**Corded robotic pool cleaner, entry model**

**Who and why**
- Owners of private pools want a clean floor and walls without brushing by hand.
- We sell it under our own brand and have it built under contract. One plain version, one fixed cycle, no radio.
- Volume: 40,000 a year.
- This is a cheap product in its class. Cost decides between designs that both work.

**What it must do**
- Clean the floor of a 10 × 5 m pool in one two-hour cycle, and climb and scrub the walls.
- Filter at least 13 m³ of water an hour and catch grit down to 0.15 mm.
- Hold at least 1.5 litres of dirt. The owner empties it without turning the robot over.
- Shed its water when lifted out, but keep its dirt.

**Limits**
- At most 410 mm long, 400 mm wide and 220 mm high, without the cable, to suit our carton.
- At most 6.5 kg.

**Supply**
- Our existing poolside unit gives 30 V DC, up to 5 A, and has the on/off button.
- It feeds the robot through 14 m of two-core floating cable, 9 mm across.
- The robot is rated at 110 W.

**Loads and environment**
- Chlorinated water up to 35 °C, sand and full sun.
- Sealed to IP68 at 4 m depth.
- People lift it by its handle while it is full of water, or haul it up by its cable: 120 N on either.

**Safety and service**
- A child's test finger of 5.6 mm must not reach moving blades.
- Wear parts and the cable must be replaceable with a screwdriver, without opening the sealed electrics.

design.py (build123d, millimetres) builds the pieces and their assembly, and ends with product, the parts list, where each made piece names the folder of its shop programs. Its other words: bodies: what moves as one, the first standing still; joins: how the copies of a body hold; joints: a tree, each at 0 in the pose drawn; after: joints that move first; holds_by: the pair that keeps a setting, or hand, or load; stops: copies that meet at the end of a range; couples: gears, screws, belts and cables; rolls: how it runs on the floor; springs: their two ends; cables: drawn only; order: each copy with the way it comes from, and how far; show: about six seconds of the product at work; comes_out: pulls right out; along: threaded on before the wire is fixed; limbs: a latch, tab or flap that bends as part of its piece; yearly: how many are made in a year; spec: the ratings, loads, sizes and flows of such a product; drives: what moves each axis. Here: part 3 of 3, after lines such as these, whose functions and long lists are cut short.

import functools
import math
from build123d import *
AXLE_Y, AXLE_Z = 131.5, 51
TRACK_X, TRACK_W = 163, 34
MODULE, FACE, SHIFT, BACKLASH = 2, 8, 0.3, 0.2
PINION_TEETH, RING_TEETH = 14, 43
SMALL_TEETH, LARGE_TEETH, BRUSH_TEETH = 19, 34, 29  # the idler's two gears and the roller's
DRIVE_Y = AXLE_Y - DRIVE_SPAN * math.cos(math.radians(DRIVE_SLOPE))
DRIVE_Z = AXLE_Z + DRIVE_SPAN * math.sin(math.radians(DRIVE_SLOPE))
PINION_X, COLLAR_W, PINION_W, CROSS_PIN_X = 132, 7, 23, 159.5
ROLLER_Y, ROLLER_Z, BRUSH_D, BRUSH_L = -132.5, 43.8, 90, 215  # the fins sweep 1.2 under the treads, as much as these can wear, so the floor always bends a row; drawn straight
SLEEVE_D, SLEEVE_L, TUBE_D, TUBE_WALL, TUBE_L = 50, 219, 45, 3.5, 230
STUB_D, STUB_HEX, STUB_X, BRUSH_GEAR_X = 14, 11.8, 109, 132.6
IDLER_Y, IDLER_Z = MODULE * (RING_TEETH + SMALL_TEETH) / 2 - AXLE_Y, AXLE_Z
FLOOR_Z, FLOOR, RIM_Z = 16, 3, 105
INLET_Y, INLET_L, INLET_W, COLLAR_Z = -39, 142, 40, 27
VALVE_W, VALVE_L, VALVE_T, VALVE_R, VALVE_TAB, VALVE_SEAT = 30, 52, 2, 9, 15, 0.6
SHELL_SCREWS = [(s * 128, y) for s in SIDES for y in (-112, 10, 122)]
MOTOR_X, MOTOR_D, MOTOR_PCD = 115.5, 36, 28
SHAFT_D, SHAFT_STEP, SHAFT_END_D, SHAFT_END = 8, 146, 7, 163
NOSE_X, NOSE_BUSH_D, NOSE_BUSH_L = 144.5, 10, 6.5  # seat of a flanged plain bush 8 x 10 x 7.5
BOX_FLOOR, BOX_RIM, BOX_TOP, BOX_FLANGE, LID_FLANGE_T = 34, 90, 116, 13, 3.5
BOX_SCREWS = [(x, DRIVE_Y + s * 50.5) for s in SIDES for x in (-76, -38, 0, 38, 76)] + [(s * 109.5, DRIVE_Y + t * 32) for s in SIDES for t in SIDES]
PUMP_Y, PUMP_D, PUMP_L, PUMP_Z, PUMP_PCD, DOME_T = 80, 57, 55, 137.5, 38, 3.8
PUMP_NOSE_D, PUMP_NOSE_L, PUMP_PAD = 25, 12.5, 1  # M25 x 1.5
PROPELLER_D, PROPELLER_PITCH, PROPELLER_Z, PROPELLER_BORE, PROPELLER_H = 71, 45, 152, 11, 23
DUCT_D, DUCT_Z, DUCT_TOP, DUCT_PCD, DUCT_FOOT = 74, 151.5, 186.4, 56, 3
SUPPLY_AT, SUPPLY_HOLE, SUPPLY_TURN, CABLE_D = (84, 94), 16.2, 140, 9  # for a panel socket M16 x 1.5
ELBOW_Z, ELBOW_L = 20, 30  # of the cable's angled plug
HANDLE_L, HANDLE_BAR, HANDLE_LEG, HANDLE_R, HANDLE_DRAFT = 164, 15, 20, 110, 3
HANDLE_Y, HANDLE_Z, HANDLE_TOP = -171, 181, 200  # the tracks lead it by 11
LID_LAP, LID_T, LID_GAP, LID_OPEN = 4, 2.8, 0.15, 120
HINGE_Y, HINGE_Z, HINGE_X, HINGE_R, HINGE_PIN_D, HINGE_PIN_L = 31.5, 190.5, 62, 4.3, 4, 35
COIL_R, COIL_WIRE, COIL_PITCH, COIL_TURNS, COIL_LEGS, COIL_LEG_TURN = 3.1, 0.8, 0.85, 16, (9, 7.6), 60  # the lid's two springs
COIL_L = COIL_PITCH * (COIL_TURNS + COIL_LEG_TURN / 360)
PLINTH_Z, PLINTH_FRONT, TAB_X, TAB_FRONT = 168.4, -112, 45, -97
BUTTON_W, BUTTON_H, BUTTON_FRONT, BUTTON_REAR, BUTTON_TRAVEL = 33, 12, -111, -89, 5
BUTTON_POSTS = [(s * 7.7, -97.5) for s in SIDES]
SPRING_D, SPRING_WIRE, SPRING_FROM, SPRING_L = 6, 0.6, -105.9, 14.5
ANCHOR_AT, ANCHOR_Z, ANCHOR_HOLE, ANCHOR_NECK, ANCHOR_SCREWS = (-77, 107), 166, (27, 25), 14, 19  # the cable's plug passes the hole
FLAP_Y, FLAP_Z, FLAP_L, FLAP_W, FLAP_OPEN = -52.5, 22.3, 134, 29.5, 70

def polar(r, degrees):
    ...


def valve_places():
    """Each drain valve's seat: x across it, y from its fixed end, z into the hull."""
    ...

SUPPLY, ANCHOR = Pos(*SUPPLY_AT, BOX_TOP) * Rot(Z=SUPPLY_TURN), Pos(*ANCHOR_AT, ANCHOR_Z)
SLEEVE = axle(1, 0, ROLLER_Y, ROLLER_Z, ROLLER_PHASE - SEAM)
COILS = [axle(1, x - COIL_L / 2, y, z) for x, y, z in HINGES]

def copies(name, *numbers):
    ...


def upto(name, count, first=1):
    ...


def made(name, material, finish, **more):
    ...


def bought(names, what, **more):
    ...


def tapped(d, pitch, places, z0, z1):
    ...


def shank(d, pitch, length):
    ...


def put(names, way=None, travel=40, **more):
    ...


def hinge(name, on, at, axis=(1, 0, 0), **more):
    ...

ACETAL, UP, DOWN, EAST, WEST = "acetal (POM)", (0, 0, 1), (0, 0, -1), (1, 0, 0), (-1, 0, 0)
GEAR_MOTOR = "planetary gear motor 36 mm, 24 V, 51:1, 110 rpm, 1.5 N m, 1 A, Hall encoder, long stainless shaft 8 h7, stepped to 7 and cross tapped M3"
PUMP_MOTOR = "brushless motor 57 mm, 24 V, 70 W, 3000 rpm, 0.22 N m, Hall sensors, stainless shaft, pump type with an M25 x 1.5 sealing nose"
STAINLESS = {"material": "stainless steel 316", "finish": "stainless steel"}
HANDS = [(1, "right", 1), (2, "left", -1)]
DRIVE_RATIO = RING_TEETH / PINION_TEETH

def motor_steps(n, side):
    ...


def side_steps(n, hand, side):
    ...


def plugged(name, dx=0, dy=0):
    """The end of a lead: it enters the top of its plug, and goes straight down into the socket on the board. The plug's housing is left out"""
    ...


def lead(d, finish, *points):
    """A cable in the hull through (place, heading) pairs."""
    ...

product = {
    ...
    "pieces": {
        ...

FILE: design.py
        **made("Long filter mesh", "fabric", "white fabric"), **made("Short filter mesh", "fabric", "white fabric"),  # woven PP
        **made("Button spring", "stainless steel 304", "stainless steel"), **made("Lid spring", "stainless spring steel 301", "stainless steel"),
        **bought("Frame screw, Wheel screw, Side cover screw, Idler screw, Roller screw, Unit screw, Shell screw, Outlet screw, Button screw, Cable plate screw", "TAPPING 4.2x13", **STAINLESS),
        **bought("Box screw, Cap screw, Duct screw, Basket screw", "TAPPING 3.5x13", **STAINLESS),
        **bought("Board screw", "TAPPING 2.9x9.5", **STAINLESS),
        **bought("Sleeve screw", "TAPPING 2.2x9.5", material="stainless steel 316", finish="blackened steel"),
        **bought("Propeller screw", "pan head screw ISO 7045 M3 x 8, A4, thread lock patch", grams=0.75, threads=shank(3, 0.5, 8), **STAINLESS),
        **bought("Gearbox screw", "sealing screw M3 x 10, pan head with captive bonded EPDM washer 9, A4, thread lock patch", grams=1.3, threads=shank(3, 0.5, 8.5), **STAINLESS),
        **bought("Idler washer", "penny washer M5, 5.3 x 20 x 1.2, A4", grams=2.8, **STAINLESS),
        **bought("Button washer", "large washer ISO 7093 M4, 4.3 x 12 x 1, A4", grams=0.8, **STAINLESS),
        **bought("Cross pin", "slotted set screw ISO 4766 M3 x 16, A4, cold worked, thread lock patch", grams=0.7, threads=shank(3, 0.5, 16), **STAINLESS),
        # The knurls stand 0.2 over the pins' size and bite into the basket and the shell; drawn smooth
        **bought("Flap pin", "pin 2 x 10, knurled at one end, A4", grams=0.25, **STAINLESS), **bought("Hinge pin", "pin 4 x 35, knurled at one end, A4", grams=3.5, **STAINLESS),
        **bought("Drive shaft bush", "flanged plain bush 8 x 10 x 7.5, flange 15, plastic, for use under water", material="filled acetal with solid lubricant", finish="dark grey plastic", grams=0.45),
        **bought("Cap O-ring", "ORING 39x1.5", material="rubber NBR"), **bought("Pump O-ring", "ORING 25x2", material="rubber NBR"),
        **bought("Drive shaft seal", "rotary shaft seal 8 x 14 x 4, twin lip, NBR, stainless spring", material="rubber NBR", finish="black rubber", grams=1),
        **bought("Pump shaft seal", "rotary shaft seal 8 x 19 x 7, twin lip, NBR, stainless spring", material="rubber NBR", finish="black rubber", grams=3),
        # Each gear motor is one unit of gearbox, motor and shaft, the pump motor one of motor, nose and shaft; their insides are left out
        **bought("Drive gearbox", GEAR_MOTOR, material="steel and zinc", finish="steel", grams=182, threads=tapped(3, 0.5, [polar(MOTOR_PCD / 2, 45 + 90 * k) for k in range(4)], 0, -7)),
        **bought("Drive motor", GEAR_MOTOR, material="zinc steel", finish="grey zinc steel", grams=205),
        **bought("Drive shaft", GEAR_MOTOR, grams=20, **STAINLESS,
                 threads=[{"male": False, "d": 3, "pitch": 0.5, "from": [SHAFT_END_D / 2, 0, CROSS_PIN_X - MOTOR_X], "to": [-SHAFT_END_D / 2, 0, CROSS_PIN_X - MOTOR_X]}]),
        **bought("Pump motor", PUMP_MOTOR, material="aluminium and steel", finish="black paint", grams=590),
        **bought("Pump motor nose", PUMP_MOTOR, material="phosphor bronze", finish="bronze", grams=48,
                 threads=[{"male": True, "d": PUMP_NOSE_D, "pitch": 1.5, "from": [0, 0, 2], "to": [0, 0, PUMP_NOSE_L]}]),
        **bought("Pump motor nut", "gland locknut M25 x 1.5, hexagon 30, A4", grams=12, threads=tapped(PUMP_NOSE_D, 1.5, [(0, 0)], 0, 5), **STAINLESS),
        **bought("Pump shaft", PUMP_MOTOR, grams=15, threads=tapped(3, 0.5, [(0, 0)], PROPELLER_Z - PUMP_Z + PROPELLER_BORE, PROPELLER_Z - PUMP_Z + PROPELLER_BORE - 8), **STAINLESS),
        **bought("Supply socket", "potted panel socket with sealing ring, IP68, 2 poles, keyed, 60 V 10 A, M16 x 1.5, with 150 mm leads", material="pa6-gf30", finish="black plastic", grams=9,
                 threads=[*shank(16, 1.5, 9), {"male": True, "d": 14, "pitch": 1, "from": [0, 0, 4], "to": [0, 0, 12]}]),
        **bought("Socket nut", "gland locknut M16 x 1.5, nylon", material="pa6", finish="black plastic", grams=1.3, threads=tapped(16, 1.5, [(0, 0)], 0, 5)),
        # The floating cable is sold with its plug and its strain relief moulded on. The plug's screw ring is drawn in one with it
        **bought("Supply plug", "angled cable plug with screw ring, IP68, 2 poles, keyed, 60 V 10 A, moulded on the floating cable", material="PVC", finish="black plastic", grams=12,
                 threads=tapped(14, 1, [(0, 0)], 4.5, 12)),
        **bought("Strain relief", "strain relief and cord grip with bend guard, moulded on the floating cable", material="PVC", finish="dark grey plastic", grams=8),
        **bought("Desiccant bag", "silica gel sachet 5 g", material="felt", finish="#c9a66b paint", grams=6),  # beads in a non-woven bag
    },
    "bodies": {
        "hull": [],
        **{f"{hand} drive wheel": [f"Wheel-{2 * n - 1}", f"Wheel cap-{2 * n - 1}"] for n, hand, _ in HANDS},
        **{f"{hand} front wheel": [f"Wheel-{2 * n}", f"Wheel cap-{2 * n}"] for n, hand, _ in HANDS},
        **{f"{hand} pinion": [f"{name}-{n}" for name in ("Drive shaft", "Drive pinion", "Cross pin")] for n, hand, _ in HANDS},
        "idler": ["Brush idler-1"],
        "brush": ["Brush sleeve-1", "Roller tube-1", "Brush gear-1", "Roller stub-1", *upto("Roller cap", 2), *upto("Roller screw", 2), *upto("Sleeve screw", 4)],
        "propeller": ["Pump shaft-1", "Propeller-1", "Propeller screw-1"],
        "lid": ["Filter lid-1"],
        "button": ["Lid button-1", *upto("Button washer", 2), *upto("Button screw", 2)],
        "basket": ["Basket-1", "Basket handle-1", *upto("Basket screw", 2), *upto("Long filter mesh", 2), *upto("Short filter mesh", 2), *upto("Flap pin", 2)],
        "inlet flap": ["Inlet flap-1"],
    },
    "joins": [
        # Flaps and lips hold by barbed plugs that are pulled through the hull
        *[[copy, "Hull-1", "snap"] for copy in upto("Drain flap", 8) + upto("Long inlet lip", 2) + upto("Short inlet lip", 2)],
        *[[f"{a}-{n}", b.format(n), "press"] for n in (1, 2) for a, b in (
            ("Drive shaft bush", "Motor cap-{}"), ("Drive shaft seal", "Motor cap-{}"),
            ("Hinge pin", "Top shell-1"), ("Flap pin", "Basket-1"), ("Float", "Top shell-1"))],
        *[[f"Wheel cap-{n}", f"Wheel-{n}", "snap"] for n in range(1, 5)],
        ["Pump shaft seal-1", "Pump motor nose-1", "press"],
        ["Desiccant bag-1", "Motor box-1", "press"],  # only tucked into its fence
        *[[copy, "Basket-1", "weld"] for copy in upto("Long filter mesh", 2) + upto("Short filter mesh", 2)],  # heat sealed along rim and bars
    ],
    "joints": [
        *[hinge(f"{hand} drive wheel", "hull", (s * TRACK_X, AXLE_Y, AXLE_Z)) for _, hand, s in HANDS],
        *[hinge(f"{hand} front wheel", "hull", (s * TRACK_X, -AXLE_Y, AXLE_Z)) for _, hand, s in HANDS],
        *[hinge(f"{hand} pinion", "hull", (s * (NOSE_X - NOSE_BUSH_L / 2), DRIVE_Y, DRIVE_Z)) for _, hand, s in HANDS],
        hinge("idler", "hull", (BRUSH_GEAR_X + FACE / 2, IDLER_Y, IDLER_Z)),
        hinge("brush", "hull", (0, ROLLER_Y, ROLLER_Z)),
        hinge("propeller", "hull", (0, PUMP_Y, PUMP_Z), UP),
        {"name": "button", "type": "slide", "on": "hull", "moves": "button", "at": [0, BUTTON_POSTS[0][1], PLINTH_Z], "axis": [0, -1, 0], "range": [0, BUTTON_TRAVEL]},
        hinge("lid", "hull", (0, HINGE_Y, HINGE_Z), (-1, 0, 0), range=[0, LID_OPEN], after={"button": BUTTON_TRAVEL}, holds_by=["Lid button-1", "Filter lid-1"]),
        {"name": "basket", "type": "slide", "on": "hull", "moves": "basket", "at": [0, INLET_Y, COLLAR_Z], "axis": list(UP), "range": [0, 185], "comes_out": True,
         "after": {"button": BUTTON_TRAVEL, "lid": LID_OPEN}, "holds_by": "hand"},
        hinge("inlet flap", "basket", (0, FLAP_Y, FLAP_Z), range=[0, FLAP_OPEN], holds_by="load"),
    ],
    "stops": [
        {"joint": "button", "at": 0, "between": ["Lid button-1", "Top shell-1"]}, {"joint": "button", "at": BUTTON_TRAVEL, "between": ["Lid button-1", "Top shell-1"]},
        {"joint": "lid", "at": 0, "between": ["Filter lid-1", "Top shell-1"]}, {"joint": "lid", "at": LID_OPEN, "between": ["Filter lid-1", "Top shell-1"]},
        {"joint": "basket", "at": 0, "between": ["Basket-1", "Hull-1"]},
        {"joint": "inlet flap", "at": 0, "between": ["Inlet flap-1", "Basket-1"]}, {"joint": "inlet flap", "at": FLAP_OPEN, "between": ["Inlet flap-1", "Basket-1"]},
    ],
    "couples": [
        *[{"follows": f"{hand} pinion", "drive": f"{hand} drive wheel", "ratio": -DRIVE_RATIO, "between": [f"Drive pinion-{n}", f"Wheel-{2 * n - 1}"]} for n, hand, _ in HANDS],
        *[{"follows": f"{hand} front wheel", "drive": f"{hand} drive wheel", "ratio": 1, "between": copies("Wheel", 2 * n, 2 * n - 1), "belt": f"Track-{n}"} for n, hand, _ in HANDS],
        {"follows": "idler", "drive": "right front wheel", "ratio": -RING_TEETH / SMALL_TEETH, "between": ["Brush idler-1", "Wheel-2"]},
        {"follows": "brush", "drive": "idler", "ratio": -LARGE_TEETH / BRUSH_TEETH, "between": ["Brush gear-1", "Brush idler-1"]},
    ],
    # The board chops the 30 V to a mean of 24 V for the motors
    "drives": [
        *[{"joint": f"{hand} drive wheel", "by": [f"Drive gearbox-{n}", f"Drive shaft-{n}"], "rated": 4.2, "peak": 8, "speed": 210} for n, hand, _ in HANDS],
        {"joint": "propeller", "by": ["Pump motor-1", "Pump shaft-1"], "rated": 0.22, "peak": 0.35, "speed": 16800},
    ],
    "rolls": {"along": [0, -1, 0], "wheels": [[f"{hand} {end} wheel", f"Wheel-{2 * n - k}"] for n, hand, _ in HANDS for end, k in (("drive", 1), ("front", 0))], "driven_by": "right drive wheel"},
    "limbs": [{"name": f"drain {n}", "of": f"Drain flap-{n}", "box": [[-VALVE_W, VALVE_TAB, -2 * VALVE_T], [VALVE_W, VALVE_L + 1, 1]], "range": [0, 20],
               "at": list((place * Pos(0, VALVE_TAB, -0.5)).position), "axis": list(-Plane(place).x_dir)} for n, place in enumerate(valve_places(), 1)],
    "springs": [{"copy": "Button spring-1", "from": ["hull", [0, SPRING_FROM, PLINTH_Z + 4]], "to": ["button", [0, SPRING_FROM + SPRING_L, PLINTH_Z + 4]]},
                *[{"copy": f"Lid spring-{n}", "from": ["hull", list((place * Pos(COIL_R, -COIL_LEGS[0])).position)],
                   "to": ["lid", list((place * Rot(Z=COIL_LEG_TURN) * Pos(COIL_R, COIL_LEGS[1], COIL_L)).position)]} for n, place in enumerate(COILS, 1)]],
    # Rails: 30 V, 5 A from the poolside unit, whose button also stops the robot, through the floating cable, its plug and the supply socket to J1 and a 6.3 A fuse;
    # 12 V, 0.5 A from the step-down regulator, for the gate drivers and the Hall sensors; 3.3 V, 0.1 A for the controller, the gyroscope and the encoders.
    # Drive motors: 1 A rated, held to 1.8 A, which is the peak torque; each has a DRV8870 bridge, and two wires and a four-core encoder lead to J2 or J3.
    # Pump motor: 3 A rated, 4.8 A peak; three half bridges of 80 V transistors on a shunt, and three leads to J4; its Hall sensors by a five-core lead to J5.
    # The controller holds all motors together to 100 W: it reads the pump's shunt, keeps the pump to its rated 3 A, and lowers the current limit of the drives' bridges.
    "cables": [
        # The floating cable is 14 m long; its first 0.7 m is drawn, and the poolside unit is left out
        # It lies slack from its plug round the pump to the strain relief, so that no pull reaches the sealed unit
        lead(CABLE_D, "dark grey rubber", *[((SUPPLY * Pos(x, 0, ELBOW_Z)).position, Plane(SUPPLY).x_dir) for x in (13, ELBOW_L)], ((10, 128, 133), WEST), ((-48, 116, 129), (-1, -0.32, 0)),
             ((*ANCHOR_AT, ANCHOR_Z - 6), UP), ((*ANCHOR_AT, HANDLE_TOP + 5), UP), ((-150, 130, 262), (-1, 0.35, 0)), ((-235, 148, 205), (-1, 0, -1.2)),
             ((-290, 148, 70), (-0.4, 0, -1)), ((-370, 148, CABLE_D / 2), WEST)),
        # The leads of the socket and the pump lie in loops, so that they are plugged in while the lid is held beside the box
        *[lead(2.2, finish, ((SUPPLY_AT[0] + 1.3 * s, SUPPLY_AT[1] - 6, BOX_TOP - 10.2), (0, -1, 0)), ((74, 72 - 1.3 * s, 107.5), WEST), ((64 - 1.3 * s, 86, 109), (0, 1, 0)),
               ((54.5 + s, 104.2 + 1.3 * s, 109.2), (-1, 0.2 - 0.2 * s, 0)), *plugged("supply", 2 * s)) for s, finish in ((-1, "black rubber"), (1, "red rubber"))],
        *[lead(2, finish, ((0.6 - PUMP_D / 2, PUMP_Y, 94 + 2.4 * k), WEST), ((-50, 66, 92 + 2.4 * k), (0, -1, 0)), ((0, 48.6, 90 + 2.4 * k), EAST),
               ((36, 55 - 2.2 * k, 103), (1, 0.3, 0.4)), ((54 + 2.4 * k, 68, 108.8), (0, 1, 0)), ((44, DRIVE_Y + 4 + 4 * k, 108.8), WEST), *plugged("pump", 0, 4 * k))
          for k, finish in ((-1, "yellow rubber"), (0, "green rubber"), (1, "blue rubber"))],
        *[lead(d, finish, ((s * 10, DRIVE_Y - 7.5, DRIVE_Z + k), (0, -1, 0)), ((s * 10, 43 + k, 84), UP), ((s * 10 + 16, 43 + k, 103 - 2 * s), (1, 0, 0.1)),
               ((55.5 - 12 * s + pin, 43.5 + k, 105 - 1.5 * s), EAST), *plugged(name, pin))
          for s, name in ((1, "right drive"), (-1, "left drive")) for d, finish, k, pin in ((1.5, "black rubber", -1.8, -6.25), (1.5, "red rubber", -0.2, -3.75), (2.2, "grey rubber", 1.8, 2.5))],
        lead(2.5, "grey rubber", ((-27, 87.5, 86), (-1, 0.1, 0)), ((-48, 100, 85), (0, 1, 0)), ((-20, 112.5, 86), EAST), ((12, 110.5, 90), (1, -0.3, 0.35)),
             ((36, 97, 101), (1, -0.45, 0.2)), ((82, 76, 103.5), (1, -0.5, 0)), *plugged("Hall")),
    ],
    "order": [
        *[{"group": f"{hand} drive", "steps": motor_steps(n, s)} for n, hand, s in HANDS],
        {"group": "pump", "steps": [
            put("Box lid-1"), put("Pump O-ring-1", DOWN, 70), put(["Pump motor-1", "Pump motor nose-1", "Pump shaft-1"], DOWN, 100), put("Pump motor nut-1", UP), put("Pump shaft seal-1", UP),
            put("Supply socket-1", UP), put("Socket nut-1", DOWN)]},
        {"group": "sealed unit", "steps": [
            put("Motor box-1"), *[step for n, hand, s in HANDS for step in (put(f"@{hand} drive", (s, 0, 0), 130), put(upto("Cap screw", 4, 4 * n - 3), (s, 0, 0)))],
            put("Control board-1", UP), put(upto("Board screw", 4), UP),
            put("Desiccant bag-1", UP, 90), put("Box gasket-1", UP), put("@pump", UP, 60), put(upto("Box screw", len(BOX_SCREWS)), UP, 80),
            put("Pump duct-1", UP), put(upto("Duct screw", 4), UP, 60), put("Propeller-1", UP, 60), put("Propeller screw-1", UP)]},
        {"group": "roller", "steps": [put("Roller tube-1"), put("Brush sleeve-1", (1, 0, 0), TUBE_L + 10), put(upto("Sleeve screw", 4), Plane(SLEEVE).x_dir),
                                      *[put(f"Roller cap-{n}", (s, 0, 0)) for n, _, s in HANDS]]},
        {"group": "top", "steps": [
            put("Top shell-1"), put(upto("Float", 2), DOWN, 90), put(upto("Lid spring", 2), UP), put("Filter lid-1", UP),
            *[put(f"Hinge pin-{n}", (s, 0, 0), 70) for n, _, s in HANDS], put("Button spring-1", UP), put("Lid button-1", UP),
            put(upto("Button washer", 2), DOWN, 80), put(upto("Button screw", 2), DOWN, 90), put("Outlet cover-1", UP), put(upto("Outlet screw", 2), UP)]},
        {"group": "filter", "steps": [
            put("Basket-1"), put("Inlet flap-1", UP, 180), *[put(f"Flap pin-{n}", (s, 0, 0)) for n, _, s in HANDS],
            *[{"put": [copy], "path": [way, [0, 0, 170]]} for copy, way in (("Long filter mesh-1", [0, -10, 0]), ("Long filter mesh-2", [0, 10, 0]), ("Short filter mesh-1", [-8, 0, 0]), ("Short filter mesh-2", [8, 0, 0]))],
            put("Basket handle-1", UP), *[put(f"Basket screw-{n}", (s, 0, 0)) for n, _, s in HANDS]]},
        {"group": "cable anchor", "steps": [put("Strain relief-1"), put("Cable plate-1", (0, 1, 0))]},
        put("Hull-1"), put(upto("Drain flap", 4), DOWN), put(upto("Long inlet lip", 2) + upto("Short inlet lip", 2), DOWN),
        *[put(upto("Drain flap", 2, 3 + 2 * n), (s, 0, 0)) for n, _, s in HANDS],
        put("@sealed unit", UP, 100), put(upto("Unit screw", 4), UP), *[put(f"Roller bush-{n}", (s, 0, 0)) for n, _, s in HANDS],
        put("@roller", (0, -1, 0), 110), put("Brush gear-1", (1, 0, 0)), put("Roller stub-1", (-1, 0, 0)), *[put(f"Roller screw-{n}", (s, 0, 0), 60) for n, _, s in HANDS],
        put("Idler bush-1", (1, 0, 0)), put("Brush idler-1", (1, 0, 0)), put("Idler washer-1", (1, 0, 0)), put("Idler screw-1", (1, 0, 0)),
        *[step for hand in HANDS for step in side_steps(*hand)],
        # The plug is passed down through the shell's hole and plugged in; the cable runs freely in the hole until its plate is screwed down
        put("@filter", UP, 110), put("Supply plug-1", UP), put("@top", UP, 110), put(upto("Shell screw", len(SHELL_SCREWS)), UP, 100),
        put("@cable anchor", UP), put(upto("Cable plate screw", 2), UP),
    ],
    "show": [
        {"move": {"inlet flap": FLAP_OPEN, "propeller": 1080}, "seconds": 1, "steady": True},
        {"move": {"right drive wheel": 420, "left drive wheel": 420, "propeller": 3960}, "seconds": 2, "steady": True},
        {"move": {"right drive wheel": 210, "left drive wheel": 210, "propeller": 5040}, "seconds": 1, "steady": True},
        {"move": {"inlet flap": 0, "button": BUTTON_TRAVEL}, "seconds": 0.5},
        {"move": {"lid": LID_OPEN}, "seconds": 0.8},
        {"move": {"basket": 170}, "seconds": 1},
    ],
    "spec": {"size": [360, 370, 200], "grams": 5750, "volts": 30, "watts": 110, "ip": 68, "depth_m": 4,
             "loads": [{"on": "Top shell-1", "newtons": 120, "way": [0, -1, 0], "at": [0, HANDLE_Y + HANDLE_BAR, HANDLE_Z + 8]},  # lifted out by the handle, full of water
                       {"on": "Cable plate-1", "newtons": 120, "way": list(UP), "at": [ANCHOR_AT[0], ANCHOR_AT[1] + 10, ANCHOR_Z]}],  # or hauled up by the cable
             "flows": [{"of": "water", "bar": 0.05, "in": [0, INLET_Y, FLOOR_Z + 0.5], "out": [0, PUMP_Y + 25, DUCT_TOP], "open": {"inlet flap": FLAP_OPEN}}]},
}
